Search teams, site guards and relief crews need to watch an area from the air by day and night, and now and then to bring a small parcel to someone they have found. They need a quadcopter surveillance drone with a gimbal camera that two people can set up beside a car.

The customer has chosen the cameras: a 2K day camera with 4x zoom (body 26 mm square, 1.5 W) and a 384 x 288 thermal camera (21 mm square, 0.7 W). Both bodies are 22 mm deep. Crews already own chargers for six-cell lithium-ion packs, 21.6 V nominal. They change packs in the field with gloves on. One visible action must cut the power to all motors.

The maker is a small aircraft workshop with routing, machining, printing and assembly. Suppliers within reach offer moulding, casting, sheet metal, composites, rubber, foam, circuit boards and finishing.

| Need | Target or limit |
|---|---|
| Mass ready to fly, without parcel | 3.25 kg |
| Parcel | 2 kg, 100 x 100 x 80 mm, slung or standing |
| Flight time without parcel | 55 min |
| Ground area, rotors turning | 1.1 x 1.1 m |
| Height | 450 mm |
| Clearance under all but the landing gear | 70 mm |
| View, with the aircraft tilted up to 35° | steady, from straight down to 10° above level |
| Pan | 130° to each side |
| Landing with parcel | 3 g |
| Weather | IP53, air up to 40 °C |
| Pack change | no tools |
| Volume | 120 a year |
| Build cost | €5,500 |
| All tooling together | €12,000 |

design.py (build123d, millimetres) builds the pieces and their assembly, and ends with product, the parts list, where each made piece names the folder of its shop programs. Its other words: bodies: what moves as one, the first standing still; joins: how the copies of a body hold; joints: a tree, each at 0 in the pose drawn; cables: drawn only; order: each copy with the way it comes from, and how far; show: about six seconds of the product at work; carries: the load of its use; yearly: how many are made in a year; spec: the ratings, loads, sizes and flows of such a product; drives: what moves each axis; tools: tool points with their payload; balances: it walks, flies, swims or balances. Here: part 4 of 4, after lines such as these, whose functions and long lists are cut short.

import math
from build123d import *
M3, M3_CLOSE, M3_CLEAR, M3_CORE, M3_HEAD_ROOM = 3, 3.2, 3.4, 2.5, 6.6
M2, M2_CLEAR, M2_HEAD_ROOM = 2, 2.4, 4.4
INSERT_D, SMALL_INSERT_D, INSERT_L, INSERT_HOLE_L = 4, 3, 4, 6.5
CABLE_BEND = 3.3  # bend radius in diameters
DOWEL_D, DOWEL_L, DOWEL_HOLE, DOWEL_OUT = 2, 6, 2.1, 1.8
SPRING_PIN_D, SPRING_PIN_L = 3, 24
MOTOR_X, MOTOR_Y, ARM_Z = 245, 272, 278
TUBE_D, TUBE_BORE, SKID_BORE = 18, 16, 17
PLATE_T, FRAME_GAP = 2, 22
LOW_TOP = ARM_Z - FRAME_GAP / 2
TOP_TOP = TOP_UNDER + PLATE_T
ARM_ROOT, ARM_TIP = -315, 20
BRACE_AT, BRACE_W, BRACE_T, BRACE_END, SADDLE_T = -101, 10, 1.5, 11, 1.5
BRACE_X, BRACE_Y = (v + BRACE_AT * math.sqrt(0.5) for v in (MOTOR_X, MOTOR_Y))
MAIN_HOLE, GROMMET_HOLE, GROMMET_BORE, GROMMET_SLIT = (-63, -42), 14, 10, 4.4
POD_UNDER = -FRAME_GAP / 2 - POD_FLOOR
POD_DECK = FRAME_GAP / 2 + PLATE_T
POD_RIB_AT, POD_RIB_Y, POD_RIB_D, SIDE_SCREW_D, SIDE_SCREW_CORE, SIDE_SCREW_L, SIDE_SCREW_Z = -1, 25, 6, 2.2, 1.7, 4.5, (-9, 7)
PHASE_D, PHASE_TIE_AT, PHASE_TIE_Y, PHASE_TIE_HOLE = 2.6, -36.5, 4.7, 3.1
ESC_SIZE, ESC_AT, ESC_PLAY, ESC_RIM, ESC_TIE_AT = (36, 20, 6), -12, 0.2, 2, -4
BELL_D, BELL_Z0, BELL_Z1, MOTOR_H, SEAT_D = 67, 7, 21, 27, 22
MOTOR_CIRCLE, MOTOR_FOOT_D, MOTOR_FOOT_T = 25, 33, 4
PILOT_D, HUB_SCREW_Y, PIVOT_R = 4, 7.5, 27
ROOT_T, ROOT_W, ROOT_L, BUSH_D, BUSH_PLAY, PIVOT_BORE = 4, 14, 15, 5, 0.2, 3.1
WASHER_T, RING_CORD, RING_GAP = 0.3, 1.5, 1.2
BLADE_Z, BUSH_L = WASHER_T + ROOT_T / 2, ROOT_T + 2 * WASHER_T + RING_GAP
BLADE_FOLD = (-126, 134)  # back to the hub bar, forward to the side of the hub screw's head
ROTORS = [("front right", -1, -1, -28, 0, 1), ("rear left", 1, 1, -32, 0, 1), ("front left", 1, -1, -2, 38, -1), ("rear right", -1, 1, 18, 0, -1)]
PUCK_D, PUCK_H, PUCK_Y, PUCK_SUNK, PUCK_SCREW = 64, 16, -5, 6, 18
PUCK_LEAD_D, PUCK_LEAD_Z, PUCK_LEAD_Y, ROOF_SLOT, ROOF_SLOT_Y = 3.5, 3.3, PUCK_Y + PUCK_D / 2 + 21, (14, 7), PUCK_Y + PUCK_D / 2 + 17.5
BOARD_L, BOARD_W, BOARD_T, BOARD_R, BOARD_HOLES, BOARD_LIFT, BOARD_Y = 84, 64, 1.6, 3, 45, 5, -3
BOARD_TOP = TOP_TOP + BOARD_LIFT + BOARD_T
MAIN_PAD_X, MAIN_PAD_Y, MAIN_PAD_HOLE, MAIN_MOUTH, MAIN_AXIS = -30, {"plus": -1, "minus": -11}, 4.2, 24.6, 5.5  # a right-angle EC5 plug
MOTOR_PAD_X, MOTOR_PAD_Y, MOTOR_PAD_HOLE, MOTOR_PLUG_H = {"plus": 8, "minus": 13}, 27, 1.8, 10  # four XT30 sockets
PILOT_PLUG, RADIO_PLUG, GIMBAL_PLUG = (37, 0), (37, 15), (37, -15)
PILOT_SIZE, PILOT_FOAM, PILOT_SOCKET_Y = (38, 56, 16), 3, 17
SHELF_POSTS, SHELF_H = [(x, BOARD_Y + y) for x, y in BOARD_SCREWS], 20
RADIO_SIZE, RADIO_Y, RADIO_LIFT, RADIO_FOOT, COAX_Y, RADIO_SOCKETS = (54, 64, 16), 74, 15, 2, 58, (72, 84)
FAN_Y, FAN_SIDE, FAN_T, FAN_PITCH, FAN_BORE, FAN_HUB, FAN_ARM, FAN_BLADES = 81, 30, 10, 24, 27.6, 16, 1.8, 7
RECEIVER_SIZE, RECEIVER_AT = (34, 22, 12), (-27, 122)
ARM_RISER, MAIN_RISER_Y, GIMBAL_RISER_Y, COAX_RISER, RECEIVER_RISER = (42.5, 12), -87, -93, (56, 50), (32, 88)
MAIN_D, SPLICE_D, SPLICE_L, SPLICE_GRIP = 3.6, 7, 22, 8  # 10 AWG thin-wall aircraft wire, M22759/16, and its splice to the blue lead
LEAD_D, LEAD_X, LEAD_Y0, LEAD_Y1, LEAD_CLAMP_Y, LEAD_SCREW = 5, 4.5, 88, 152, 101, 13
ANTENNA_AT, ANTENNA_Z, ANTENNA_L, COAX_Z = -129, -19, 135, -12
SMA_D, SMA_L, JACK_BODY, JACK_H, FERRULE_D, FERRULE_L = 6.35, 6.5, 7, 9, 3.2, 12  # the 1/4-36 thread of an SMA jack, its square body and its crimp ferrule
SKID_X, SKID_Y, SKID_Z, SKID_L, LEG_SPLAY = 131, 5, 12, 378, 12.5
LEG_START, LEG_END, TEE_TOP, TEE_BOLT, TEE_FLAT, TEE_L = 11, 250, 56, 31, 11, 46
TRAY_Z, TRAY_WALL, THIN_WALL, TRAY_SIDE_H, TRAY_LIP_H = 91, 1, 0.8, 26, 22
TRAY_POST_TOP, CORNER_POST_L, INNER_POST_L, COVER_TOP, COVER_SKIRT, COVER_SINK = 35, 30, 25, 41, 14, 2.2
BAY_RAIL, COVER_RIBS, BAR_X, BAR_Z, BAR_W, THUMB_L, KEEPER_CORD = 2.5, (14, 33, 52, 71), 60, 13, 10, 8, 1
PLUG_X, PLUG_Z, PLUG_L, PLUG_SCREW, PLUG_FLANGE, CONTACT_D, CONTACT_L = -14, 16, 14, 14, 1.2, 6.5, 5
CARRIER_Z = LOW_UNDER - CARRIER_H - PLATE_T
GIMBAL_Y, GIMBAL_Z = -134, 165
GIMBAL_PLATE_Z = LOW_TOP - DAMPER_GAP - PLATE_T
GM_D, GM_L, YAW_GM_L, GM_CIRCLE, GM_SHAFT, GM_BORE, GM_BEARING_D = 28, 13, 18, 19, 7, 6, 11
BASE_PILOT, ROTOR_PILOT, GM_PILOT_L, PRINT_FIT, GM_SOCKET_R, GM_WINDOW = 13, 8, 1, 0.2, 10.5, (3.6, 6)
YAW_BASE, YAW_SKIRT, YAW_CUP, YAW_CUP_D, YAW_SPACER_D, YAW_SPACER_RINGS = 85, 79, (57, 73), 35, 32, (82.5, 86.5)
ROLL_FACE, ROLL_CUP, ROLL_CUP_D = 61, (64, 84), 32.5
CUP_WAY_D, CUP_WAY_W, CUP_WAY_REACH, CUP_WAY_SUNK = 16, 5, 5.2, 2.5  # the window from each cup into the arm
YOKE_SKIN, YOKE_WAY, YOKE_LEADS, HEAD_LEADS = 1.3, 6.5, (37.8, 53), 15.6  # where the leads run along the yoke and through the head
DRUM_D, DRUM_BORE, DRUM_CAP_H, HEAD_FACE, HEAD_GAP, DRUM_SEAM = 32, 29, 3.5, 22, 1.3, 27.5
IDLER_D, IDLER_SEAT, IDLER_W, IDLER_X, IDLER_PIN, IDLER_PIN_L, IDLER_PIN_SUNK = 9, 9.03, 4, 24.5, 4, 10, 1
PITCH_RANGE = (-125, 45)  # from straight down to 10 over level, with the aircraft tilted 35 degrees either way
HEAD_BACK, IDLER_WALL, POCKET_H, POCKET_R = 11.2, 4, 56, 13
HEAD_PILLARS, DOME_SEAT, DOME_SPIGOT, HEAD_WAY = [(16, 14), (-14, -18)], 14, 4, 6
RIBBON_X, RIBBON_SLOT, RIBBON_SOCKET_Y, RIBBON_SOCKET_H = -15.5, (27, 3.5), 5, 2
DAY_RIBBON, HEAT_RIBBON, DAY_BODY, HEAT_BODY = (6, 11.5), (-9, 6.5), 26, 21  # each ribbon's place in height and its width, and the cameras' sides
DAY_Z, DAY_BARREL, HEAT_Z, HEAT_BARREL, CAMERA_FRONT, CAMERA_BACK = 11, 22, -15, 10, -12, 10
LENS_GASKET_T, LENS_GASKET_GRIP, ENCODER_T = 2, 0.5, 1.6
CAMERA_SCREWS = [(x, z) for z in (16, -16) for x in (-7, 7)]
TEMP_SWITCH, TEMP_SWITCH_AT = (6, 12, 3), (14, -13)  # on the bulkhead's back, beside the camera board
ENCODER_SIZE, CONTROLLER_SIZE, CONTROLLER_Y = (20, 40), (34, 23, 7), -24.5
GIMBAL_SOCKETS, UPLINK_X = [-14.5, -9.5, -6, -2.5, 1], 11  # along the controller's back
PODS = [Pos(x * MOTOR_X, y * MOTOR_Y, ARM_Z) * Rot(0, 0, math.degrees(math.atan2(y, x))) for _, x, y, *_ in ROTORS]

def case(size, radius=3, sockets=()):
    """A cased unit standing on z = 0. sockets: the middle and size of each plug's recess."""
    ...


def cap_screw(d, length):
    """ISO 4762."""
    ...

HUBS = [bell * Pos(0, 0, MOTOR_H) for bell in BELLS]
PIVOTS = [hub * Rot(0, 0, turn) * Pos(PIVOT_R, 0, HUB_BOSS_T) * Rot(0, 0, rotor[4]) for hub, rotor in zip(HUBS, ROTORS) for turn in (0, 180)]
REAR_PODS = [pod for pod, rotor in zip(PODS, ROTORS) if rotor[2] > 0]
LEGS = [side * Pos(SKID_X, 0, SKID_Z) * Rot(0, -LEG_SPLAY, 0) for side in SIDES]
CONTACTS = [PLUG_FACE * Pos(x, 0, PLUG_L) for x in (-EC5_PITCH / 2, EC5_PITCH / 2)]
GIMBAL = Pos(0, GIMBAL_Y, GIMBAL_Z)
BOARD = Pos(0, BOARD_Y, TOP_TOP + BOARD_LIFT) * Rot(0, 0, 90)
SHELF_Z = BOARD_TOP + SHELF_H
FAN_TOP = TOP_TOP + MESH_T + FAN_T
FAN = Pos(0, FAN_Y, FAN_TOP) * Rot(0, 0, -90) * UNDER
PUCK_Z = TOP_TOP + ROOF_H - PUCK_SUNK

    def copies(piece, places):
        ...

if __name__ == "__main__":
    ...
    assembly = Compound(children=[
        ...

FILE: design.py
        GIMBAL * Pos(TEMP_SWITCH_AT[0], HEAD_BACK, TEMP_SWITCH_AT[1]) * Rot(-90, 0, 0) * case(TEMP_SWITCH, 1),  # Temperature switch-1
        *copies(cap_screw(M2, 6), [GIMBAL * Pos(x, HEAD_BACK + ENCODER_T, z) * Rot(-90, 0, 0) for x, z in CAMERA_SCREWS]),  # Camera screw, nylon patch
    ])


# ---------------------------------------------------------------- the product

CARBON, NYLON, BLACK_METAL = "#1d1d1f plastic", "#252527 plastic", "black anodised"
MOTOR = "brushless outrunner motor 6007, 320 KV, 22.2 V 24 A, with N42SH magnets and 0.2 mm laminations"
GIMBAL_MOTOR, YAW_GIMBAL_MOTOR = (f"brushless gimbal motor {size} with hollow shaft of {GM_BORE} bore, magnetic encoder and CAN driver, 12 V 0.8 A" for size in (2205, 2210))
TAIL_LEAD = "EC5 socket with two 10 AWG silicone leads, 120 A peak"
BATTERY = "lithium-ion battery pack 6S3P of 45 A 21700 cells, 21.6 V 15 Ah, 324 Wh, 135 A peak, with protection board, fuse, thermistor, balance port and built-in EC5 plug"
BATTERY_SOCKET = "EC5 panel socket with shrouded 5 mm pins, 120 A peak"
SMA = {"d": SMA_D, "pitch": 0.706}
FAN_UNIT = "axial fan 30 x 30 x 10, 12 V, 7 m3/h"
DAY_CAMERA, THERMAL_CAMERA = "2K day camera module with 4x zoom, 5 V 1.5 W", "thermal camera core 384 x 288, 5 V 0.7 W"


def made(folder, material, finish, **more):
    return {"folder": folder, "material": material, "finish": finish, **more}


def bought(what, material, finish, grams, **more):
    return {"bought": what, "material": material, "finish": finish, "grams": grams, **more}


def tapped(points, z0, z1, d=M3):
    return [{"male": False, "d": d, "pitch": {2: 0.4, 3: 0.5}[d], "from": [x, y, z0], "to": [x, y, z1]} for x, y in points]


def circle(d, angles):
    return [(round(d / 2 * math.cos(math.radians(a)), 3), round(d / 2 * math.sin(math.radians(a)), 3)) for a in angles]


def spacer(length, finish):
    return bought(f"aluminium round spacer M3 x {length}, threaded, outside 6", "aluminium", finish, round(0.06 * length, 1), threads=tapped([(0, 0)], 0, length))


def carbon_tube(length, bore=TUBE_BORE):
    return bought(f"roll-wrapped carbon fibre tube {TUBE_D} x {bore}, cut to {length} and machined by the supplier", "carbon fibre", CARBON, round(0.00155 * math.pi / 4 * (TUBE_D**2 - bore**2) * length))


def m3(length, finish="stainless steel"):
    return {"bought": f"ISO7380 M3x{length}", "material": "stainless steel A2", "finish": finish}


def camera_threads(points):
    return [{"male": False, "d": M2, "pitch": 0.4, "from": [x, CAMERA_BACK, z], "to": [x, CAMERA_BACK - 5, z]} for x, z in points]


def gimbal_motor_pieces(kind, what, length, grams):
    base, stator, rotor = grams
    return {
        f"{kind} motor base": bought(what, "aluminium", BLACK_METAL, base, threads=tapped(circle(GM_CIRCLE, (0, 120, 240)), 0, 3, M2)),
        f"{kind} motor stator": bought(what, "copper on silicon steel", "copper", stator),
        f"{kind} encoder": bought(what, "circuit board", "green plastic", 0.5),
        f"{kind} motor bearing": bought(what, "stainless steel", "stainless steel", 0.7),
        f"{kind} motor rotor": bought(what, "aluminium and steel", BLACK_METAL, rotor, threads=tapped(circle(GM_CIRCLE, (0, 120, 240)), length, length - 2.5, M2)),
    }


pieces = {
    **{name: made(name.lower().replace(" ", "_"), "phenolic laminate", CARBON) for name in ("Bottom plate", "Top plate", "Motor plate", "Tie plate", "Nose plate", "Gimbal plate", "Payload plate", "Shelf", "Leg tie")},
    **{name: made(name.lower().replace(" ", "_"), "PA12", NYLON) for name in ("Canopy", "Pod base", "Brace saddle", "Antenna clip", "Lead clamp", "Leg socket", "Tee joint", "Tray hanger", "Tray", "Tray cover", "Payload hanger", "Battery bar", "Yaw spacer", "Cup cap", "Roll cap", "Yoke", "Head dome", "Bezel")},
    **{name: made(name.lower().replace(" ", "_"), "aluminium 6061-T6", BLACK_METAL) for name in ("Clamp base", "Clamp cap", "Brace sleeve", "Yaw arm", "Camera head")},
    "Arm lid": made("arm_lid", "aluminium 5052-H32", BLACK_METAL),
    "Drum cap": made("drum_cap", "aluminium 6061-T6", "#45464a anodised"),
    "Tube plug": made("tube_plug", "PA12", "#f07f2e plastic"),
    "Pod post blue": made("post", "aluminium 6061-T6", "#3c6fc4 anodised"),
    "Pod post orange": made("post", "aluminium 6061-T6", "#e8762a anodised"),
    "Pod post black": made("post", "aluminium 6061-T6", BLACK_METAL),
    "Frame post": made("post", "aluminium 6061-T6", BLACK_METAL),
    "Hub bar black": made("hub_bar", "aluminium 7075-T6", BLACK_METAL),
    "Hub bar red": made("hub_bar", "aluminium 7075-T6", "#8c1420 anodised"),
    "Cap bar black": made("cap_bar", "aluminium 7075-T6", BLACK_METAL),
    "Cap bar red": made("cap_bar", "aluminium 7075-T6", "#8c1420 anodised"),
    "Pivot bush": made("pivot_bush", "stainless steel 303", "stainless steel"),
    "Propeller blade CCW": made("blade_ccw", "PA6-GF30", "#2e2e32 plastic"),
    "Propeller blade CW": made("blade_cw", "PA6-GF30", "#2e2e32 plastic"),
    "Skid cap": made("skid_cap", "rubber EPDM", "black rubber"),
    "Payload pad": made("payload_pad", "foam", "#101011 plastic"),
    **{name: made(name.lower().replace(" ", "_"), "foam", "#101011 plastic") for name in ("Puck gasket", "Deck mat", "Lens gasket", "Dome gasket", "Bay pad", "Bar pad")},
    "Power board": made("power_board", "FR4", "black plastic"),
    "Arm tube": carbon_tube(ARM_TIP - ARM_ROOT),
    "Leg tube": carbon_tube(LEG_END - LEG_START),
    "Skid tube": carbon_tube(SKID_L, SKID_BORE),
    "Brace": bought(f"pultruded carbon fibre strip {BRACE_W} x {BRACE_T}, cut and drilled by the supplier", "carbon fibre", CARBON, round(0.00155 * BRACE_W * BRACE_T * 2 * (BRACE_Y + BRACE_END), 1)),
    "Motor base": bought(MOTOR, "aluminium 7075", BLACK_METAL, 15, threads=tapped(circle(MOTOR_CIRCLE, (45, 135, 225, 315)), 0, MOTOR_FOOT_T)),
    "Motor stator": bought(MOTOR, "silicon steel", "#3a4038 paint", 46),
    "Motor windings": bought(MOTOR, "copper", "copper", 28),
    "Motor bearing": bought(MOTOR, "stainless steel", "stainless steel", 2.6),
    "Motor rotor bell": bought(MOTOR, "aluminium and steel", BLACK_METAL, 30, threads=tapped([(0, -HUB_SCREW_Y), (0, HUB_SCREW_Y)], MOTOR_H, MOTOR_H - 5)),
    "Motor magnets": bought(MOTOR, "neodymium", "nickel", 16),
    "Motor circlip": bought(MOTOR, "stainless steel", "stainless steel", 0.1),
    "Speed controller": bought("field-oriented brushless speed controller 40 A, 6S, its motor current limited to 24 A, potted, IP55, with keyed sockets for supply, signal and phases", "circuit board in epoxy", "black plastic", 12),
    **{f"{name} tie": bought(f"cable tie 2.5 x {length}, nylon, 80 N, black, UV-stabilised", "pa66", "black plastic", 0.003 * length, flexible=True) for name, length in [("Phase", 60), ("Deck", 80), ("Controller", 100), ("Safety", 80)]},
    "Clamp dowel": {"bought": f"ISO2338 {DOWEL_D}x{DOWEL_L}", "material": "stainless steel A2"},
    **{f"{name} screw": {"bought": f"TAPPING {SIDE_SCREW_D}x{SIDE_SCREW_L}", "material": "stainless steel A2", "finish": "stainless steel"} for name in ("Pod side", "Lanyard")},
    "Deck washer": bought("aluminium cup washer for M3 button heads, 8 x 3.5", "aluminium", "#5a86cc anodised", 0.25),
    "Friction washer": bought("ptfe washer M5, 5.3 x 10 x 0.3", "ptfe", "black plastic", 0.04),
    "Friction ring": {"bought": f"ORING {BUSH_D}x{RING_CORD}", "material": "rubber EPDM"},
    "Cable tie": bought("cable tie 3.6 x 140, nylon, 180 N, black, UV-stabilised", "pa66", "black plastic", 0.4, flexible=True),
    "Antenna": bought("dipole antenna 2.4 GHz, 135 long, with RP-SMA plug", "TPU", "black plastic", 13, threads=[{"male": False, **SMA, "from": [0, 0, 0], "to": [0, 0, -SMA_L - 0.5]}]),
    "Antenna jack": bought("RP-SMA jack, right angle, on RG178 coaxial lead", "brass", "brass", 2.5, threads=[{"male": True, **SMA, "from": [0, 0, 0], "to": [0, 0, -SMA_L]}]),
    "Braid tie": bought("cable tie 2.5 x 100, nylon, 80 N, UV-stabilised", "pa66", "#d9cbbb plastic", 0.3, flexible=True),
    "Grommet": bought(f"split EPDM wiring grommet, bore {GROMMET_BORE}, groove {GROMMET_HOLE} x {PLATE_T}", "rubber EPDM", "black rubber", 1.1),
    "Splice": bought("crimp butt splice for 10 AWG with adhesive heat-shrink sleeve", "copper", "#e3c23a plastic", 2),
    "Slot edging": bought("rubber edge strip for a 1 mm wall, cut to 60", "rubber EPDM", "black rubber", 0.3),
    "Roof seal": bought("polyurethane sealant, UV-stable", "polyurethane rubber", "black rubber", 0.4),
    "Bezel seal": bought("polyurethane sealant, UV-stable", "polyurethane rubber", "black rubber", 0.3),
    "Lead seal": bought("polyurethane sealant, UV-stable", "polyurethane rubber", "black rubber", 0.1),
    "Board spacer": bought(f"round spacer M3 x {BOARD_LIFT}, bore 3.2, outside 6, nylon", "pa66", "white plastic", 0.1),
    "Blue lead": bought(TAIL_LEAD, "silicone", "#1559b8 plastic", 4),
    "Green lead": bought(TAIL_LEAD, "silicone", "#7fae6a plastic", 4),
    "Arming socket": bought(TAIL_LEAD, "pa66", "#f3b27c plastic", 6),
    "Arming plug": bought("EC5 anti-spark loop plug, the main switch, 120 A peak", "pa66", "white plastic", 9),
    "Receiver": bought("control receiver 868 MHz with failsafe, potted, IP67, with sealed socket, 5 V 0.5 W", "ABS", "black plastic", 10),
    "Damping foam": bought("double-sided damping foam pad 34 x 52 x 3", "foam", "grey plastic", 1),
    "Flight controller": bought("flight controller, 480 MHz, two inertial sensors and barometer, 5 V 2.5 W", "ABS", "#3a3c40 plastic", 39),
    "Radio": bought("encrypted video and data radio 2.4 GHz with heat sink, 12 V 5 W", "aluminium", BLACK_METAL, 60),
    "Fan frame": bought(FAN_UNIT, "pbt, glass-filled", "black plastic", 5.2),
    "Fan rotor": bought(FAN_UNIT, "pbt, glass-filled, on a steel ring magnet", "dark grey plastic", 3.6),
    "Inlet mesh": bought(f"water-repellent filter mesh for a {FAN_SIDE} fan, open area 45%", "polyester fabric", "black plastic", 0.1),
    "Outlet mesh": bought("water-repellent filter mesh 24 x 30 with a self-adhesive rim, open area 45%", "polyester fabric", "black plastic", 0.1),
    "GNSS puck": bought("GNSS receiver with compass, buzzer and motor enable button, 5 V 0.5 W", "ASA", "#19191a plastic", 33, threads=tapped([(-PUCK_SCREW, 0), (PUCK_SCREW, 0)], 0, 7)),
    "Shelf spacer": spacer(SHELF_H, BLACK_METAL),
    "Radio spacer": spacer(RADIO_LIFT, BLACK_METAL),
    "Nose spacer": spacer(FRAME_GAP - PLATE_T, BLACK_METAL),
    "Tray corner spacer": spacer(CORNER_POST_L, "plain aluminium"),
    "Tray spacer": spacer(INNER_POST_L, BLACK_METAL),
    "Corner washer": bought("large washer ISO 7093 for M3, stainless", "stainless steel", "stainless steel", 0.35),
    "Leg wrap": bought("cloth tape 12 wide, wound", "fabric", "#d9cbbb plastic", 0.5, flexible=True),
    "Battery": bought(BATTERY, "lithium-ion cells", "#141416 plastic", 1320),  # 18 cells of 69 g, and 78 g of strips, board, fuse and wrap
    "Thumb screw": bought(f"knurled aluminium thumb screw M3 x {THUMB_L}, head 12, with nylon patch", "aluminium", BLACK_METAL, 1.3, threads=[{"male": True, "d": M3, "pitch": 0.5, "from": [0, 0, 0], "to": [0, 0, -THUMB_L]}]),
    "Keeper ring": {"bought": f"ORING {M3}x{KEEPER_CORD}", "material": "rubber EPDM"},
    "Leg pin": bought(f"spring pin ISO 8752 {SPRING_PIN_D} x {SPRING_PIN_L}, stainless", "stainless steel", "blackened steel", 0.8),
    "Battery socket": bought(BATTERY_SOCKET, "pa66", "black plastic", 4),
    "Socket contact": bought(BATTERY_SOCKET, "brass", "copper", 2),
    "Contact sleeve": bought("clear heat-shrink sleeve 9/3 with adhesive lining", "polyolefin", "clear", 0.1),
    "Battery plug": bought(BATTERY, "pa66", "black plastic", 7),
    # The straps' spare length is left off
    "Payload strap": bought("hook-and-loop strap 18 x 600 with non-slip face", "webbing", "#18181a plastic", 7, flexible=True),
    "Rear strap": bought("hook-and-loop strap 18 x 700 with non-slip face", "webbing", "#18181a plastic", 8, flexible=True),
    "Damper": bought("silicone gimbal damper, neck 6, 10 between plates", "silicone", "black rubber", 0.6),
    "Gimbal controller": bought("three-axis gimbal controller with CAN bus and inertial sensor, potted, IP67, with six sealed sockets, 12 V 1 W", "ABS", "black plastic", 10),
    **gimbal_motor_pieces("Gimbal", GIMBAL_MOTOR, GM_L, (4, 7, 8)),
    **gimbal_motor_pieces("Yaw", YAW_GIMBAL_MOTOR, YAW_GM_L, (5, 14, 13)),
    "Idler bearing outer": {"bought": "BEARING 684"},
    "Idler bearing inner": {"bought": "BEARING 684"},
    "Idler pin, thread lock": bought(f"shoulder screw {IDLER_PIN} x {IDLER_PIN_L}, M3, stainless", "stainless steel", "stainless steel", 1.8, threads=[{"male": True, "d": M3, "pitch": 0.5, "from": [0, 0, 0], "to": [0, 0, -INSERT_L]}]),
    "Stop screw, thread lock": {"bought": "ISO4762 M3x5", "material": "stainless steel A2"},
    "Trim weight": bought("large washer ISO 7093 for M8, stainless", "stainless steel", "stainless steel", 6.3),
    "Vent disc": bought("self-adhesive vent disc 7, IP67, a membrane on a polyester backing", "polyester fabric", "white plastic", 0.02),
    "Lead bush": bought(f"silicone cable bush for a {HEAD_WAY} hole, bore {HEAD_WAY - 1}", "silicone", "black rubber", 0.03),
    "Day camera": bought(DAY_CAMERA, "aluminium and PC", "#111112 plastic", 20, threads=camera_threads(CAMERA_SCREWS[:2])),
    "Day lens": bought(DAY_CAMERA, "glass", "#0b1410 plastic", 1),
    "Thermal camera": bought(THERMAL_CAMERA, "aluminium", "plain aluminium", 14, threads=camera_threads(CAMERA_SCREWS[2:])),
    "Thermal lens": bought(THERMAL_CAMERA, "germanium glass", "#6f7378 plastic", 0.3),
    "Camera board": bought("video encoder module on an aluminium heat spreader, with inertial sensor on CAN, 12 V 1.5 W", "circuit board", "green plastic", 5),
    "Temperature switch": bought("bimetal temperature switch 12 x 6 x 3, opens at 60 C within 3 K, closes again at 50 C, 12 V 1 A", "pbt, glass-filled", "black plastic", 0.6),
    **{f"{name} screw, thread lock": m3(length) for name, length in [("Root clamp", 18), ("Top plate", 6), ("Pod clamp", 16), ("Motor plate", 6), ("Deck", 10), ("Pod", 6), ("Motor", 6), ("Pivot", 12), ("Board", 14), ("Shelf", 6), ("Radio", 6), ("Canopy", 6),
                                                                      ("Socket", 12), ("Hanger", 8), ("Tray", 10), ("Sill", 16), ("Fan", 16), ("Battery socket", 6), ("Nose", 10), ("Carrier", 6), ("Lead clamp", 30)]},
    **{name: m3(length) for name, length in [("Puck screw, nylon patch", 8), ("Cover screw, nylon patch", 8), ("Cover rear screw, nylon patch", 6), ("Brace bolt, thread lock", 25), ("Leg pinch screw", 18), ("Collar screw", 14)]},
    "Hub screw, thread lock": {"bought": "ISO4762 M3x10", "material": "stainless steel A2", "finish": "stainless steel"},
    **{f"{name} washer": {"bought": "ISO7089 M3", "material": "stainless steel A2", "finish": "blackened steel"} for name in ("Hub", "Socket")},
    "Tee bolt, thread lock": m3(25, "blackened steel"),
    **{f"{name} screw, {lock}": {"bought": f"ISO4762 M2x{length}", "material": "stainless steel A2"}
       for name, length, lock in [("Yaw", 10, "thread lock"), ("Gimbal base", 4, "thread lock"), ("Gimbal link", 4, "thread lock"), ("Camera", 6, "nylon patch")]},
    "Dome screw, nylon patch": bought("sealing cap screw M2 x 8 with an O-ring in its head's underside, stainless", "stainless steel", "stainless steel", 0.3, threads=[{"male": True, "d": M2, "pitch": 0.4, "from": [0, 0, 0], "to": [0, 0, -8]}]),
    **{f"{name} nut": {"bought": "ISO10511 M3", "material": "stainless steel A2"} for name in ("Socket", "Leg pinch", "Collar", "Nose")},
    **{f"{name} nut": {"bought": "ISO4032 M3", "material": "stainless steel A2", "finish": "blackened steel"} for name in ("Tee", "Brace", "Lead clamp", "Fan")},
    **{f"{name} insert": {"bought": "INSERT M3x4"} for name in ("Canopy", "Tray", "Carrier")},
    "Head insert": {"bought": "INSERT M2x4"},
}


def named(piece, *numbers):
    name = next(name for name in pieces if name.split(",")[0] == piece)
    return [f"{name}-{n}" for n in numbers or (1,)]


def one(piece, number=1):
    return named(piece, number)[0]


def first(piece, count):
    return named(piece, *range(1, count + 1))


def share(piece, k, count):
    """The copies that belong to the k-th of several like assemblies."""
    return named(piece, *range(k * count + 1, (k + 1) * count + 1))


def spot(place, point=(0, 0, 0)):
    return [round(v, 2) for v in (place * Pos(*point)).position]


def way(place, direction):
    return [round(v, 4) for v in (place * Pos(*direction)).position - place.position]


def bar(kind, k):
    return one(f"{kind} bar {'black' if k < 2 else 'red'}", k % 2 + 1)


def blade_copy(n):
    return one(f"Propeller blade {'CCW' if n < 4 else 'CW'}", n % 4 + 1)


def pod_posts(k):
    return share("Pod post blue", k, 2) + (named("Pod post blue", 9 + k) + named("Pod post black", k + 1) if k < 2 else share("Pod post orange", k - 2, 2))


def hanger_inserts(k):
    return named("Carrier insert", *range(k + 1, 9, 2))


def motor_part(k, part):
    """A part of the yaw, the roll or the pitch motor."""
    return one(f"Gimbal {part}", k) if k else one(f"Yaw {part}")


def gimbal_stator(k):
    return [motor_part(k, part) for part in ("motor base", "motor stator", "encoder")] + (share("Gimbal motor bearing", k - 1, 2) if k else first("Yaw motor bearing", 2))


def gimbal_motor(k):
    return gimbal_stator(k) + [motor_part(k, "motor rotor")]


def gimbal_rotor(k):
    return [motor_part(k, "motor rotor")] + share("Gimbal link screw", k, 3)


ROTOR_JOINTS = [f"{rotor[0]} rotor" for rotor in ROTORS]
BLADE_JOINTS = [f"{rotor[0]} blade {n}" for rotor in ROTORS for n in (1, 2)]
bodies = {
    "frame": ["Bottom plate-1"],
    **{name: [one("Motor rotor bell", k + 1), one("Motor magnets", k + 1), one("Motor circlip", k + 1), bar("Hub", k), bar("Cap", k), *share("Hub screw", k, 2), *share("Hub washer", k, 2), *share("Pivot bush", k, 2), *share("Pivot screw", k, 2),
              *share("Friction washer", k, 2), *share("Friction washer", k + 4, 2), *share("Friction ring", k, 2)] for k, name in enumerate(ROTOR_JOINTS)},
    **{name: [blade_copy(n)] for n, name in enumerate(BLADE_JOINTS)},
    "fan rotor": ["Fan rotor-1"],
    "yaw link": ["Yaw arm-1", "Arm lid-1", "Cup cap-1", "Roll cap-1", *first("Lead seal", 2), *gimbal_rotor(0), *gimbal_stator(1), *share("Gimbal base screw", 0, 3)],
    "roll link": ["Yoke-1", *first("Drum cap", 2), "Trim weight-1", "Idler bearing outer-1", *gimbal_rotor(1), *gimbal_stator(2), *share("Gimbal base screw", 1, 3)],
    "camera": ["Camera head-1", "Lead bush-1", "Bezel-1", "Bezel seal-1", "Head dome-1", "Dome gasket-1", "Lens gasket-1", "Day camera-1", "Day lens-1", "Thermal camera-1", "Thermal lens-1", "Camera board-1", "Temperature switch-1", "Idler bearing inner-1", one("Idler pin"), one("Stop screw"),
               *first("Head insert", 2), *first("Dome screw", 2), *first("Vent disc", 3), *first("Camera screw", 4), *gimbal_rotor(2)],
}

joints = [
    *[{"name": name, "type": "hinge", "on": "frame", "moves": name, "at": spot(hub), "axis": [0, 0, rotor[5]]} for name, hub, rotor in zip(ROTOR_JOINTS, HUBS, ROTORS)],
    *[{"name": name, "type": "hinge", "on": ROTOR_JOINTS[n // 2], "moves": name, "at": spot(PIVOTS[n], (0, 0, BLADE_Z)), "axis": [0, 0, 1], "range": sorted(ROTORS[n // 2][5] * end - ROTORS[n // 2][4] for end in BLADE_FOLD),
       "holds_by": [one("Friction washer", n + 9), blade_copy(n)]} for n, name in enumerate(BLADE_JOINTS)],
    {"name": "fan", "type": "hinge", "on": "frame", "moves": "fan rotor", "at": spot(FAN), "axis": [0, 0, 1]},
    # The gimbal's ranges are its controller's; turned further by hand, it stops on the yaw lugs, with the yoke on the yaw arm, and on the pitch stop screw
    {"name": "gimbal yaw", "type": "hinge", "on": "frame", "moves": "yaw link", "at": spot(GIMBAL, (0, 0, YAW_BASE - YAW_GM_L)), "axis": [0, 0, 1], "range": [-150, 150]},
    {"name": "gimbal roll", "type": "hinge", "on": "yaw link", "moves": "roll link", "at": spot(GIMBAL, (0, ROLL_FACE, 0)), "axis": [0, -1, 0], "range": [-40, 40]},
    {"name": "gimbal pitch", "type": "hinge", "on": "roll link", "moves": "camera", "at": spot(GIMBAL), "axis": [-1, 0, 0], "range": list(PITCH_RANGE)},
]

drives = [
    *[{"joint": name, "by": [one("Motor stator", k + 1), one("Motor rotor bell", k + 1)], "rated": 0.45, "peak": 0.7, "speed": 30000} for k, name in enumerate(ROTOR_JOINTS)],
    # The yaw motor has twice the stack: what hangs behind its axis takes 0.025 N m of its 0.04 at a tilt of 35 degrees
    *[{"joint": f"gimbal {axis}", "by": [motor_part(k, "motor stator"), motor_part(k, "motor rotor")], "rated": rated, "peak": peak, "speed": 180}
      for k, (axis, rated, peak) in enumerate([("yaw", 0.04, 0.06), ("roll", 0.02, 0.03), ("pitch", 0.02, 0.03)])],
]

joins = [
    *[[half, one("Arm tube", k % 4 + 1), "clamp"] for k in range(8) for half in share("Clamp base", k, 2) + share("Clamp cap", k, 2)],
    *[[one("Clamp dowel", n), one("Clamp base", base), "press"] for n, base in enumerate([*range(1, 9), *range(9, 16, 2)], 1)],
    *[[one(a, k), one(b, k), "tie"] for k in range(1, 5) for a, b in [("Phase tie", "Tie plate"), ("Controller tie", "Pod base"), ("Controller tie", "Speed controller")]],
    *[[one(a, k), one("Arm tube", k), how] for k in range(1, 5) for a, how in [("Tube plug", "glue"), ("Brace sleeve", "glue"), ("Brace saddle", "glue"), ("Slot edging", "snap"), ("Cable tie", "tie"), ("Deck tie", "tie")]],
    *[[one("Antenna clip", k), other, "glue"] for k in (1, 2) for other in (one("Arm tube", 2 * k), one("Antenna jack", k))],
    *[[one(a, k), one(b, k), how] for k in (1, 2) for a, b, how in [("Leg socket", "Leg tube", "clamp"), ("Tray hanger", "Leg tube", "clamp"), ("Skid tube", "Tee joint", "glue")]],
    *[[one("Skid cap", n + 1), one("Skid tube", n % 2 + 1), "press"] for n in range(4)],
    *[[one("Lead clamp", k), lead, "clamp"] for k in (1, 2) for lead in ("Blue lead-1", "Green lead-1")], ["Splice-1", "Blue lead-1", "crimp"],
    *[[damper, plate, "snap"] for damper in first("Damper", 6) for plate in ("Nose plate-1", "Gimbal plate-1")], ["Grommet-1", "Bottom plate-1", "snap"],
    *[[one("Safety tie", k), one("Damper", 3 * k), "tie"] for k in (1, 2)], *[[one("Contact sleeve", k), one("Socket contact", k), "press"] for k in (1, 2)],
    *[[one("Leg pin", n + 1), one(holder, n % 2 + 1), "press"] for n in range(4) for holder in ("Leg tube", "Leg socket" if n < 2 else "Tray hanger")],
    ["Payload strap-1", "Payload plate-1", "tie"], ["Rear strap-1", "Payload plate-1", "tie"], ["Braid tie-1", "Leg tube-2", "tie"],
    ["Arm lid-1", "Yaw arm-1", "glue"], ["Idler bearing outer-1", "Yoke-1", "glue"], ["Trim weight-1", "Drum cap-2", "glue"], ["Temperature switch-1", "Camera head-1", "glue"], ["Lead bush-1", "Camera head-1", "press"], *[[disc, "Camera head-1", "glue"] for disc in first("Vent disc", 3)],
    *[[cap, holder, "glue"] for holder, group in [("Yaw arm-1", ["Cup cap-1", "Roll cap-1", *first("Lead seal", 2)]), ("Yoke-1", first("Drum cap", 2)), ("Canopy-1", ["Roof seal-1"]), ("Bezel seal-1", ["Bezel-1", "Camera head-1"])] for cap in group],
    *[[one(a, k), one(b, k), "glue"] for a, b, count in [("Speed controller", "Pod base", 4), ("Leg wrap", "Leg tube", 2)] for k in range(1, count + 1)],
    ["Receiver-1", "Bottom plate-1", "glue"], ["Deck mat-1", "Top plate-1", "glue"], ["Damping foam-1", "Shelf-1", "glue"], ["Flight controller-1", "Damping foam-1", "glue"], ["Gimbal controller-1", "Gimbal plate-1", "glue"], ["Payload pad-1", "Tray cover-1", "glue"],
    *[[soft, holder, "glue"] for holder, group in [("Tray-1", first("Bay pad", 2)), ("Tray cover-1", named("Bay pad", 3, 4)), ("Battery bar-1", first("Bar pad", 2)), ("Head dome-1", ["Dome gasket-1"]), ("Deck mat-1", first("Outlet mesh", 2))] for soft in group],
    *[[insert_copy, holder, "press"] for holder, group in [("Canopy-1", first("Canopy insert", 4)), ("Tray-1", first("Tray insert", 10)), ("Bezel-1", first("Head insert", 2)), *[(one("Payload hanger", k + 1), hanger_inserts(k)) for k in range(2)]] for insert_copy in group],
    ["Arming plug-1", "Arming socket-1", "press"], ["Battery plug-1", "Battery socket-1", "press"],
]

UP, DOWN, FORE, AFT, LEFT, RIGHT = [0, 0, 1], [0, 0, -1], [0, -1, 0], [0, 1, 0], [1, 0, 0], [-1, 0, 0]


def put(names, direction=None, travel=30, **more):
    step = {"put": [names] if isinstance(names, str) else names, **more}
    return step | {"from": direction, "travel": travel} if direction else step


def group(name, steps, direction, travel):
    return [{"group": name, "steps": steps}, put(f"@{name}", direction, travel)]


def doweled_base(base, dowel):
    return [{"group": f"clamp {base}", "steps": [put(one("Clamp base", base)), put(one("Clamp dowel", dowel), DOWN, 10)]}]


def arm_steps(k):
    """One arm at a time: the dowels hold its clamp bases on the plate, and the tube in them."""
    bases = (2 * k + 1, 2 * k + 2)
    return [*[step for n in bases for step in (*doweled_base(n, n), put(f"@clamp {n}", UP))], put(one("Arm tube", k + 1), UP), put(share("Clamp cap", k, 2), UP), put(share("Root clamp screw", k, 4), DOWN)]


def pod_steps(k):
    n, outward, across, base = k + 1, way(PODS[k], (1, 0, 0)), [way(PODS[k], (0, side, 0)) for side in (-1, 1)], 2 * k + 9
    motor = [one(f"Motor {part}", n) for part in ("base", "stator", "windings", "rotor bell", "magnets", "circlip")] + share("Motor bearing", k, 2)
    deck = [put(one("Motor plate", n)), put(share("Clamp cap", k + 4, 2), DOWN), put(share("Motor plate screw", k, 4), UP), put(pod_posts(k), DOWN), put(one("Tie plate", n), UP),
            put(share("Deck washer", k, 4), UP), put(share("Deck screw", k, 4), UP), put(motor, UP), put(share("Motor screw", k, 4), DOWN), put(one("Phase tie", n), in_place="tied")]
    fairing = [put(one("Pod base", n)), *[put(share("Pod side screw", 2 * k + m, 2), side, 10) for m, side in enumerate(across)], put(one("Speed controller", n), DOWN), put(one("Controller tie", n), in_place="tied")]
    return [
        put(one("Slot edging", n), DOWN, 10), put(one("Tube plug", n), outward), *group(f"motor deck {n}", deck, UP, 40),
        *doweled_base(base, k + 9), put(f"@clamp {base}", DOWN), put(one("Clamp base", base + 1), DOWN), put(share("Pod clamp screw", k, 4), DOWN),
        *group(f"fairing {n}", fairing, DOWN, 40), put(share("Pod screw", k, 4), DOWN), put([one("Cable tie", n), one("Deck tie", n)], in_place="tied"),
    ]


def leg_steps(k):
    n, down, outward = k + 1, way(LEGS[k], (0, 0, -1)), way(LEGS[k], (1, 0, 0))
    return ([put(one("Leg tube", n), down, 50), put(one("Leg pin", n), AFT), put(one("Tray hanger", n), down, 140), put(one("Leg pin", n + 2), AFT), put(one("Collar nut", n), AFT, 10), put(one("Collar screw", n), FORE)],
            [put(one("Leg wrap", n), in_place="wound"), put(one("Tee joint", n), down, 60), put(one("Tee bolt", n), outward), put(one("Tee nut", n), [-v for v in outward], 10), put(one("Skid tube", n), FORE, 230)])


# The camera board's leads are drawn through the pitch shaft and the yoke before dome and drum caps close
cradle_steps = [
    put("Yoke-1"), put(gimbal_motor(1), AFT), put(share("Gimbal link screw", 1, 3), FORE),
    put(gimbal_motor(2), path=[[-25, 0, 0], [0, -50, 0]]), put(share("Gimbal base screw", 1, 3), LEFT), put(["Idler bearing outer-1", "Idler bearing inner-1"], RIGHT),
    put("Camera head-1", path=[[-GM_PILOT_L - 0.1, 0, 0], [0, -70, 0]]), put(one("Idler pin"), RIGHT), put(share("Gimbal link screw", 2, 3), RIGHT, 75), put(one("Stop screw"), RIGHT), put(first("Vent disc", 3), LEFT, 10), put("Lead bush-1", AFT, 10),
    put(["Day camera-1", "Day lens-1"], FORE, 40), put(["Thermal camera-1", "Thermal lens-1"], FORE, 40), put("Camera board-1", path=[[0, 5, 0], [0, 0, -60]]), put(first("Camera screw", 4), AFT, 12), put("Temperature switch-1", AFT, 10), put("Lens gasket-1", FORE),
    *group("bezel", [put("Bezel-1"), put(first("Head insert", 2), AFT), put("Bezel seal-1", in_place="poured")], FORE, 40),
    {"group": "dome", "steps": [put("Head dome-1"), put("Dome gasket-1", FORE, 10)]}, put("@dome", path=[[0, 7, 0], [0, 0, -70]]), put(first("Dome screw", 2), AFT, 25),
    put("Drum cap-1", LEFT), *group("idler cap", [put("Drum cap-2"), put("Trim weight-1", LEFT)], RIGHT, 30),
]

# The cradle comes with its leads plugged in. They are threaded up through the open arm and both shafts and plugged into the controller; only then are lid and caps bonded
gimbal_steps = [
    put("Yaw arm-1"), put(gimbal_motor(0), UP), put(share("Gimbal link screw", 0, 3), DOWN), put("Yaw spacer-1", UP), put("Gimbal plate-1", UP), put(first("Yaw screw", 3), UP),
    *group("cradle", cradle_steps, FORE, 30), put(share("Gimbal base screw", 0, 3), AFT), put("Gimbal controller-1", UP),
    put(first("Lead seal", 2), in_place="poured"), put("Arm lid-1", RIGHT, 15), put("Cup cap-1", DOWN, 10), put("Roll cap-1", AFT), put(first("Damper", 6), UP, 15),
]

order = [
    put("Bottom plate-1"), put("Grommet-1", UP, 10),
    put(first("Leg socket", 2), DOWN), put(first("Frame post", 4), UP), put(first("Socket washer", 8), DOWN, 14), put(first("Socket screw", 8), DOWN, 14), put(first("Socket nut", 4), UP),
    put("Nose plate-1", UP), put(first("Nose spacer", 2), UP), put(first("Nose screw", 4), DOWN), put(first("Nose nut", 2), UP),
    *[step for k in range(4) for step in arm_steps(k)],
    *[step for k in range(2) for step in group(f"hanger {k + 1}", [put(one("Payload hanger", k + 1)), put(hanger_inserts(k)[:2], UP), put(hanger_inserts(k)[2:], DOWN)], DOWN, 30)],
    put(share("Carrier screw", 0, 4), UP), put("Payload plate-1", DOWN), put(share("Carrier screw", 1, 4), DOWN), put(first("Lanyard screw", 2), FORE, 10),
    *[put(one("Antenna clip", k + 1), way(pod, (1, 0, 0)), 215) for k, pod in enumerate(REAR_PODS)],
    *[step for k in range(4) for step in pod_steps(k)],
    put(first("Brace sleeve", 4), UP), put(first("Brace saddle", 4), DOWN), put(first("Brace", 2), DOWN), put(first("Brace bolt", 4), UP), put(first("Brace nut", 4), DOWN), put(first("Antenna jack", 2), DOWN), put(first("Antenna", 2), DOWN),
    put("Receiver-1", UP), put("Lead clamp-1", UP), *group("tail leads", [put(["Blue lead-1", "Green lead-1", "Arming socket-1"]), put("Splice-1", FORE)], UP, 30), put("Lead clamp-2", UP),
    *group("top deck", [
        put("Top plate-1"), put("Deck mat-1", UP), put(first("Outlet mesh", 2), UP), put("Inlet mesh-1", UP), put(["Fan frame-1", "Fan rotor-1"], UP), put(first("Fan screw", 2), DOWN), put(first("Fan nut", 2), UP),
        put(first("Radio spacer", 4), UP), put(share("Radio screw", 0, 4), DOWN),
        put(first("Board screw", 4), DOWN), put(first("Board spacer", 4), UP), put("Power board-1", UP), put(first("Shelf spacer", 4), UP),
    ], UP, 30),
    put(first("Top plate screw", 22), UP), put(first("Lead clamp screw", 2), UP, 35), put(first("Lead clamp nut", 2), DOWN), put("Radio-1", UP), put(share("Radio screw", 1, 4), UP),
    put("Shelf-1", UP), put(first("Shelf screw", 4), UP), put("Damping foam-1", UP), put("Flight controller-1", UP),
    *group("canopy", [put("Canopy-1"), put(first("Canopy insert", 4), DOWN), put("Puck gasket-1", UP), put("GNSS puck-1", UP), put(first("Puck screw", 2), DOWN), put("Roof seal-1", in_place="poured")], UP, 70), put(first("Canopy screw", 4), DOWN, 40),
    *leg_steps(0)[0], *leg_steps(1)[0], put("Leg tie-1", FORE, 10), put(first("Leg pinch nut", 4), AFT, 10), put(first("Leg pinch screw", 4), FORE, 20),
    *group("tray", [
        put("Tray-1"), put(named("Tray insert", 1, 2), LEFT), put(named("Tray insert", 3, 4), RIGHT), put(named("Tray insert", 5, 6, 7, 8), UP), put(named("Tray insert", 9, 10), AFT),
        put(first("Bay pad", 2), RIGHT, 15), put(first("Corner washer", 2), UP), put(first("Tray corner spacer", 2) + first("Tray spacer", 2), UP), put(first("Tray screw", 2) + first("Sill screw", 2), DOWN),
        put(["Battery socket-1", *first("Socket contact", 2)], UP), put(first("Contact sleeve", 2), FORE, 8), put(first("Battery socket screw", 2), UP),
        *group("cover", [put("Tray cover-1"), put(named("Bay pad", 3, 4), DOWN, 15)], UP, 30), put(first("Cover screw", 4) + first("Cover rear screw", 2), UP), put("Payload pad-1", UP),
    ], AFT, 120),
    put(share("Hanger screw", 0, 2), LEFT), put(share("Hanger screw", 1, 2), RIGHT), *leg_steps(0)[1], *leg_steps(1)[1], put(named("Skid cap", 1, 2), FORE), put(named("Skid cap", 3, 4), AFT), put("Braid tie-1", in_place="tied"),
    put(["Battery-1", "Battery plug-1"], AFT, 160), *group("battery bar", [put("Battery bar-1"), put(first("Bar pad", 2), FORE, 10), put(first("Thumb screw", 2), AFT), put(first("Keeper ring", 2), FORE)], AFT, 20),
    *group("gimbal", gimbal_steps, DOWN, 8), put(first("Safety tie", 2), in_place="tied"), put(["Payload strap-1", "Rear strap-1"], in_place="threaded"),
    put([bar("Hub", k) for k in range(4)], UP), put(first("Hub washer", 8), UP), put(first("Hub screw", 8), UP), put(first("Pivot bush", 8), UP), put(share("Friction washer", 0, 8), UP), put([blade_copy(n) for n in range(8)], UP),
    put(share("Friction washer", 1, 8), UP), put(first("Friction ring", 8), UP), put([bar("Cap", k) for k in range(4)], UP), put(first("Pivot screw", 8), UP), put("Arming plug-1", AFT),
]


def cable(d, finish, corners, place=Pos(0, 0, 0), bend=CABLE_BEND):
    """A cable along a line of corners, each rounded to the bend radius in diameters. A body's name among the corners holds for the corners after it."""
    body, points = "frame", []
    for corner in corners:
        if isinstance(corner, str):
            body = corner
        else:
            points.append((body, corner if isinstance(corner, Vector) else Vector(spot(place, corner))))
    runs = [(b - a).normalized() for (_, a), (_, b) in zip(points, points[1:])]
    through = [(*points[0], runs[0])]
    for (body, corner), before, after in zip(points[1:], runs, runs[1:]):
        lead = bend * d * math.tan(math.radians(before.get_angle(after)) / 2)
        through += [(body, corner - before * lead, before), (body, corner + after * lead, after)]
    through.append((*points[-1], runs[-1]))
    kept = [b for a, b in zip([None] + through, through) if not a or (b[1] - a[1]).length > 0.8]
    return {"d": d, "finish": finish, "through": [[body, [round(v, 2) for v in point], [round(v, 3) for v in run]] for body, point, run in kept]}


BLACK, RED, YELLOW = "black rubber", "#b3201c plastic", "#e3c23a plastic"


def arm_cables(k):
    pod, (_, side, end, *_) = PODS[k], ROTORS[k]
    esc, low, over, flank = ESC_AT - ESC_SIZE[0] / 2 + 2, POD_UNDER - ESC_SIZE[2] / 2, POD_DECK + PLATE_T + PHASE_D / 2, side * end
    phases = [cable(PHASE_D, BLACK, [(-20, v, over + 2.5), (-28, v, over), (u, v, over), (u, sense * 23.2, over), (u, sense * 23.2, low), (u, sense * w, low), (esc, sense * w, low)], pod, 3.05)
              for u, v, sense, w in [(-44.5, PHASE_D, 1, 7.2), (-47.2, 0, 1, 4.6), (-44.5, -PHASE_D, -1, 5.5)]]

    def inward(v, inner_v, inner_z, row, top):
        x, y = side * ARM_RISER[0], BOARD_Y + end * (ARM_RISER[1] + 2.2 * row)
        return [(esc, v * 0.8, low), (-33, v * 0.8, low), (-44, v, low - 5), (-62, v, low - 2.5), (-87, v, -3), (-96, inner_v, inner_z), (ARM_ROOT - 10 + inner_z / 2, inner_v, inner_z),
                Vector(x, y, ARM_Z + inner_z), Vector(x, y, top)]

    seat, top = BOARD_TOP + MOTOR_PLUG_H, BOARD_TOP + MOTOR_PLUG_H + 16
    power = [cable(2.2, finish, inward(v * flank, v * flank * 1.7, -2, row, top) + [Vector(side * MOTOR_PAD_Y, BOARD_Y + end * MOTOR_PAD_X[pole], z) for z in (top, seat)], pod)
             for finish, pole, v, row in [(RED, "plus", 2.6, -1), (BLACK, "minus", -2.6, 0)]]
    signal = cable(1.6, YELLOW, inward(0, 4.2, 2, 1, PILOT_Z) + [Vector(side * PILOT_SIZE[0] / 2, BOARD_Y + end * PILOT_SOCKET_Y, PILOT_Z)], pod)
    return [*phases, *power, signal]


def coax(pod, side):
    x, y = side * COAX_RISER[0], COAX_RISER[1]
    return cable(2, BLACK, [(ANTENNA_AT - FERRULE_L, 0, COAX_Z), (-215, 0, COAX_Z + 1), Vector(side * 84, 78, ARM_Z - 6), Vector(side * 72, 56, ARM_Z), Vector(x, y, ARM_Z), Vector(x, y, RADIO_Z),
                            Vector(side * 38, COAX_Y, RADIO_Z), Vector(side * RADIO_SIDE, COAX_Y, RADIO_Z)], pod)


def main_lead(pole, d, finish, corners):
    """Forward between the plates, up through the deck and back into the board's plug."""
    x, z = -MAIN_PAD_Y[pole], BOARD_TOP + MAIN_AXIS
    return cable(d, finish, [*corners, (x, MAIN_RISER_Y, ARM_Z - 5.5), (x, MAIN_RISER_Y, z), (x, BOARD_Y + MAIN_PAD_X - MAIN_MOUTH, z)], bend=3)


def to_gimbal(d, finish, corners, x):
    return cable(d, finish, [*corners, (x, GIMBAL_RISER_Y, corners[-1][2]), (x, GIMBAL_RISER_Y, CONTROLLER_Z), (x, GIMBAL_RISER_Y - 14, CONTROLLER_Z), (UPLINK_X + x, GIMBAL_Y + 10, CONTROLLER_Z), (UPLINK_X + x, CONTROLLER_REAR, CONTROLLER_Z)])


def board_plug(point, z):
    x, y, _ = spot(BOARD, point)
    return [(x, y, BOARD_TOP + 5), (x, y, z)]


def gimbal_cables():
    """Four leads pass through the hollow shafts, where they twist, and through the hollow links. A plug, 4.3 x 1.8, leaves 3.3 of a shaft's bore to the leads that are already there."""
    top, back, d, (x, y) = CONTROLLER_Z - GIMBAL_Z, CONTROLLER_REAR - GIMBAL_Y, 1.3, YOKE_LEADS
    half, plug = d / 2, HEAD_BACK + ENCODER_T + 2
    low, rear = YAW_CUP[0] + CUP_WAY_SUNK + CUP_WAY_W / 2, ROLL_CUP[1] - CUP_WAY_SUNK - CUP_WAY_W / 2

    def from_socket(n):
        return [(GIMBAL_SOCKETS[n], back, top), (GIMBAL_SOCKETS[n], back + 4, top)]

    def down_the_arm(n, row, layer):
        return [*from_socket(n), (row, layer, top), "yaw link", *[(row, v + layer, z + layer) for v, z in [(0, low), (31, low), (rear, 22)]]]

    def round_the_yoke(n, row, layer):
        return [*down_the_arm(n, row, layer), (row, rear + layer, -layer), "roll link", (layer, y - layer, row), (x - layer, y - layer, row)]

    leads = [
        (BLACK, [from_socket(0)[0], (GIMBAL_SOCKETS[0], GM_SOCKET_R, top), (0, GM_SOCKET_R, top), (0, GM_SOCKET_R, YAW_BASE - 2)]),
        (BLACK, [*down_the_arm(4, half, -half), (half, rear - half, GM_SOCKET_R), (half, ROLL_FACE + GM_L - 2, GM_SOCKET_R)]),
        (BLACK, [*round_the_yoke(1, -half, half), (x - half, GM_SOCKET_R, -half), (HEAD_FACE + GM_L - 2.4, GM_SOCKET_R, -half)]),
        *[(finish, [*round_the_yoke(n, row, layer), (x - layer, layer, row), "camera", (HEAD_LEADS + layer, layer, row), (HEAD_LEADS + layer, plug + layer, row), (10, plug + layer, row)])
          for finish, n, row, layer in [(RED, 3, half, half), (BLACK, 2, -half, -half)]],
    ]
    return [cable(d, finish, corners, GIMBAL, 3.05) for finish, corners in leads]


def ribbon(body, z):
    """From the socket in a camera's side, through the bulkhead's slot, into the encoder's socket."""
    y = HEAD_BACK + ENCODER_T + RIBBON_SOCKET_H / 2
    return cable(0.3, "#b8732e plastic", ["camera", (1 - body / 2, RIBBON_SOCKET_Y, z), (RIBBON_X, RIBBON_SOCKET_Y, z), (RIBBON_X, y, z), (-ENCODER_SIZE[0] / 2, y, z)], GIMBAL)


PILOT_Z, PILOT_SIDE, RADIO_Z, RADIO_SIDE = SHELF_Z + PLATE_T + PILOT_FOAM + 8, PILOT_SIZE[0] / 2, TOP_TOP + RADIO_LIFT + 6, RADIO_SIZE[0] / 2
PILOT_FRONT, PILOT_REAR, PUCK_LEAD_TOP = BOARD_Y - PILOT_SIZE[1] / 2, BOARD_Y + PILOT_SIZE[1] / 2, PUCK_Z + PUCK_SUNK + PUCK_LEAD_Z
CONTROLLER_Z, CONTROLLER_REAR = GIMBAL_PLATE_Z + PLATE_T + 3.5, GIMBAL_Y + CONTROLLER_Y + CONTROLLER_SIZE[1] / 2
BRAID_D, BRAID_START = 8, (-70, -58, TRAY_Z + 7)
MAIN_UP = {pole: [(MAIN_HOLE[0] + shift, MAIN_HOLE[1] - shift, z) for z in (LOW_TOP, ARM_Z + 6)] for pole, shift in [("plus", -1.3), ("minus", 1.3)]}

# Main rail: battery, 21.6 V, 27 A in loaded hover and 98 A peak, of 135 A for the pack and 120 A for plugs and board. Battery > EC5 in the tray > 10 AWG thin-wall pair in a braid up the right leg;
#   plus > splice > blue lead > arming plug > green lead > EC5 on the board; minus > that EC5.
#   Pulling the arming plug cuts every drive; the button on the puck and the remote stop disable the motors through the flight controller.
# Rotor motors: one 40 A speed controller under each pod, on red and black 16 AWG thin-wall leads from an XT30 on the board; yellow signal pair from the flight controller; three black phase leads. They are sensorless and have no brake.
#   Each controller holds its motor to 24 A, which is 0.7 N m at 320 KV, so it never draws more than 24 A from the pack, whatever the charge and the throttle.
# 5 V rail, 0.7 A, from the board's converter: flight controller, and through it the puck (receiver, compass, button, buzzer) and the control receiver. The same lead carries the board's current and voltage signals.
# 12 V rail, 1.5 A, and 3.3 A with all three gimbal motors stalled, of 3.5 A, from the board's converter: radio (with two coaxial leads to the antennas), the fan on the radio's fan socket, and gimbal controller.
#   The board's three small plugs differ, so that none fits another's socket: radio 4 ways, flight controller 6, gimbal 8.
# Gimbal: the flight controller commands its controller on a lead of its own. Each motor has its driver and encoder inside, on a lead of four 28 AWG cores (12 V 0.8 A, ground, CAN pair) from the controller.
#   A fourth such lead feeds the camera board, its 12 V core by way of the temperature switch, and reads its inertial sensor; a coaxial lead brings the video, which goes on to the radio. A short ribbon from the board powers and reads each camera.
cables = [
    *[lead for k in range(4) for lead in arm_cables(k)],
    *[coax(pod, side) for pod, side in zip(REAR_PODS, (1, -1))],
    *[cable(MAIN_D, finish, [(0, 0, CONTACT_L), (0, 0, out), Vector(-52, y, TRAY_Z + z), Vector(*BRAID_START[:2], TRAY_Z + z)], contact, 3)
      for contact, (finish, out, y, z) in zip(CONTACTS, [("#e06a24 plastic", 17, -65, 8.8), (RED, 21, -68, 5.2)])],
    cable(BRAID_D, BLACK, [BRAID_START, (-92, -42, TRAY_Z + 11), (-108, -10.5, TRAY_Z + 23), (-115, -11, 158), (-98, -18, 200), (*MAIN_HOLE, 228), (*MAIN_HOLE, LOW_TOP + 2)], bend=3),
    main_lead("minus", MAIN_D, "#e06a24 plastic", [*MAIN_UP["minus"], (-MAIN_PAD_Y["minus"], -22, ARM_Z + 6), (-MAIN_PAD_Y["minus"], -52, ARM_Z + 4)]),
    cable(MAIN_D, RED, [*MAIN_UP["plus"], (-8, -18, ARM_Z + 6), (-LEAD_X, 50, ARM_Z), (-LEAD_X, LEAD_Y0, ARM_Z)]),
    main_lead("plus", LEAD_D, "#7fae6a plastic", [(LEAD_X, LEAD_Y0, ARM_Z), (LEAD_X, 40, ARM_Z), (-MAIN_PAD_Y["plus"], 0, ARM_Z - 5.5)]),
    cable(2.5, BLACK, [*board_plug(PILOT_PLUG, PILOT_Z), (0, PILOT_REAR, PILOT_Z)]),
    cable(2, RED, [*board_plug(RADIO_PLUG, RADIO_Z + 6), (-38, 38, RADIO_Z + 6), (-38, RADIO_SOCKETS[0], RADIO_Z), (-RADIO_SIDE, RADIO_SOCKETS[0], RADIO_Z)]),
    cable(2, BLACK, [(-PILOT_SIDE, BOARD_Y, PILOT_Z), (-50, BOARD_Y, PILOT_Z), (-46, RADIO_SOCKETS[1], RADIO_Z + 2), (-RADIO_SIDE, RADIO_SOCKETS[1], RADIO_Z)]),
    to_gimbal(2, BLACK, [(RADIO_SIDE, RADIO_SOCKETS[0], RADIO_Z), (48, RADIO_SOCKETS[0], RADIO_Z + 5), (48, -50, RADIO_Z + 5)], 2.2),
    to_gimbal(2, RED, [*board_plug(GIMBAL_PLUG, RADIO_Z + 9), (48, 34, RADIO_Z + 9), (48, -50, RADIO_Z + 9)], 0),
    to_gimbal(1.6, BLACK, [(0, PILOT_FRONT, PILOT_Z)], -2.2),
    *[cable(1, finish, [(FAN_SIDE / 2, FAN_Y + v, FAN_TOP - 0.5), (36, FAN_Y + v, FAN_TOP - 0.5), (36, RADIO_SOCKETS[1] + v, RADIO_Z), (RADIO_SIDE, RADIO_SOCKETS[1] + v, RADIO_Z)]) for finish, v in [(RED, -0.55), (BLACK, 0.55)]],
    # The puck's lead has a service loop: it is plugged in with the canopy held 130 up
    cable(PUCK_LEAD_D, BLACK, [(0, PUCK_Y + PUCK_D / 2 + 9, PUCK_LEAD_TOP), (0, PUCK_LEAD_Y, PUCK_LEAD_TOP), (0, PUCK_LEAD_Y, PILOT_Z + 16), (60, PUCK_LEAD_Y, PILOT_Z + 6), (62, -40, PILOT_Z + 6),
                               (36, -40, PILOT_Z + 11), (36, BOARD_Y, PILOT_Z), (PILOT_SIDE, BOARD_Y, PILOT_Z)]),
    cable(1.6, "#f0a060 plastic", [*[(x, y, LOW_TOP + 6.2) for x, y in [(RECEIVER_AT[0] + RECEIVER_SIZE[0] / 2, RECEIVER_AT[1]), (0, RECEIVER_AT[1]), (8, 138), (20, 132), (24, 112), RECEIVER_RISER]],
                                   (*RECEIVER_RISER, PILOT_Z), (10, 40, PILOT_Z), (10, PILOT_REAR, PILOT_Z)]),
    cable(1.4, "#8d9094 plastic", [(RECEIVER_AT[0] + RECEIVER_SIZE[0] / 2, 128, LOW_TOP + 4), (18, 128, LOW_TOP + 4), (24, 142, LOW_TOP + 4), (36, 146, LOW_TOP + 3), (37, 134, LOW_TOP + 2), (24, 135, LOW_TOP + 1.5), (14, 146, LOW_TOP + 2)]),  # the receiver's wire aerial
    *gimbal_cables(),
    ribbon(DAY_BODY, DAY_RIBBON[0]), ribbon(HEAT_BODY, HEAT_RIBBON[0]),
    # The temperature switch's pair, from the camera board's plug
    cable(1, RED, ["camera", *[(x, HEAD_BACK + 2.2, z) for x, z in [(TEMP_SWITCH_AT[0], TEMP_SWITCH_AT[1] + TEMP_SWITCH[1] / 2), (TEMP_SWITCH_AT[0], -3), (ENCODER_SIZE[0] / 2, -3)]]], GIMBAL, 3.05),
]

SPIN = 1800
product = {
    "name": "Camera quadcopter drone",
    "yearly": 120,
    "pieces": pieces,
    "bodies": bodies,
    "joins": joins,
    "joints": joints,
    "drives": drives,
    "tools": [{"on": "Payload plate-1", "at": [0, 0, CARRIER_Z], "payload_kg": 2}, {"on": "Day lens-1", "at": spot(GIMBAL, (0, -22, DAY_Z)), "payload_kg": 0}],
    "balances": True,
    "cables": cables,
    "order": order,
    "show": [
        {"move": {name: -ROTORS[n // 2][4] for n, name in enumerate(BLADE_JOINTS) if ROTORS[n // 2][4]}, "seconds": 0.6},
        *[{"move": {**{name: SPIN * (n + 1) for name in (*ROTOR_JOINTS, "fan")}, "gimbal yaw": yaw, "gimbal roll": roll, "gimbal pitch": pitch}, "seconds": 1.4, "steady": True}
          for n, (yaw, roll, pitch) in enumerate([(-80, 0, -30), (80, 25, -45), (0, -25, -90), (0, 0, 0)])],
    ],
    "carries": [{"on": ["Payload plate-1"], "newtons": 20}, {"on": ["Payload pad-1"], "newtons": 20}],  # a parcel hangs under the plate in both straps, behind the gimbal; one that stands on the pad is lashed by the rear strap round the tray
    "spec": {"grams": 3250, "volts": 21.6, "watts": 330, "run_hours": 0.92, "ip": 53, "use": "aircraft, outdoor", "rpm": 3500},
}
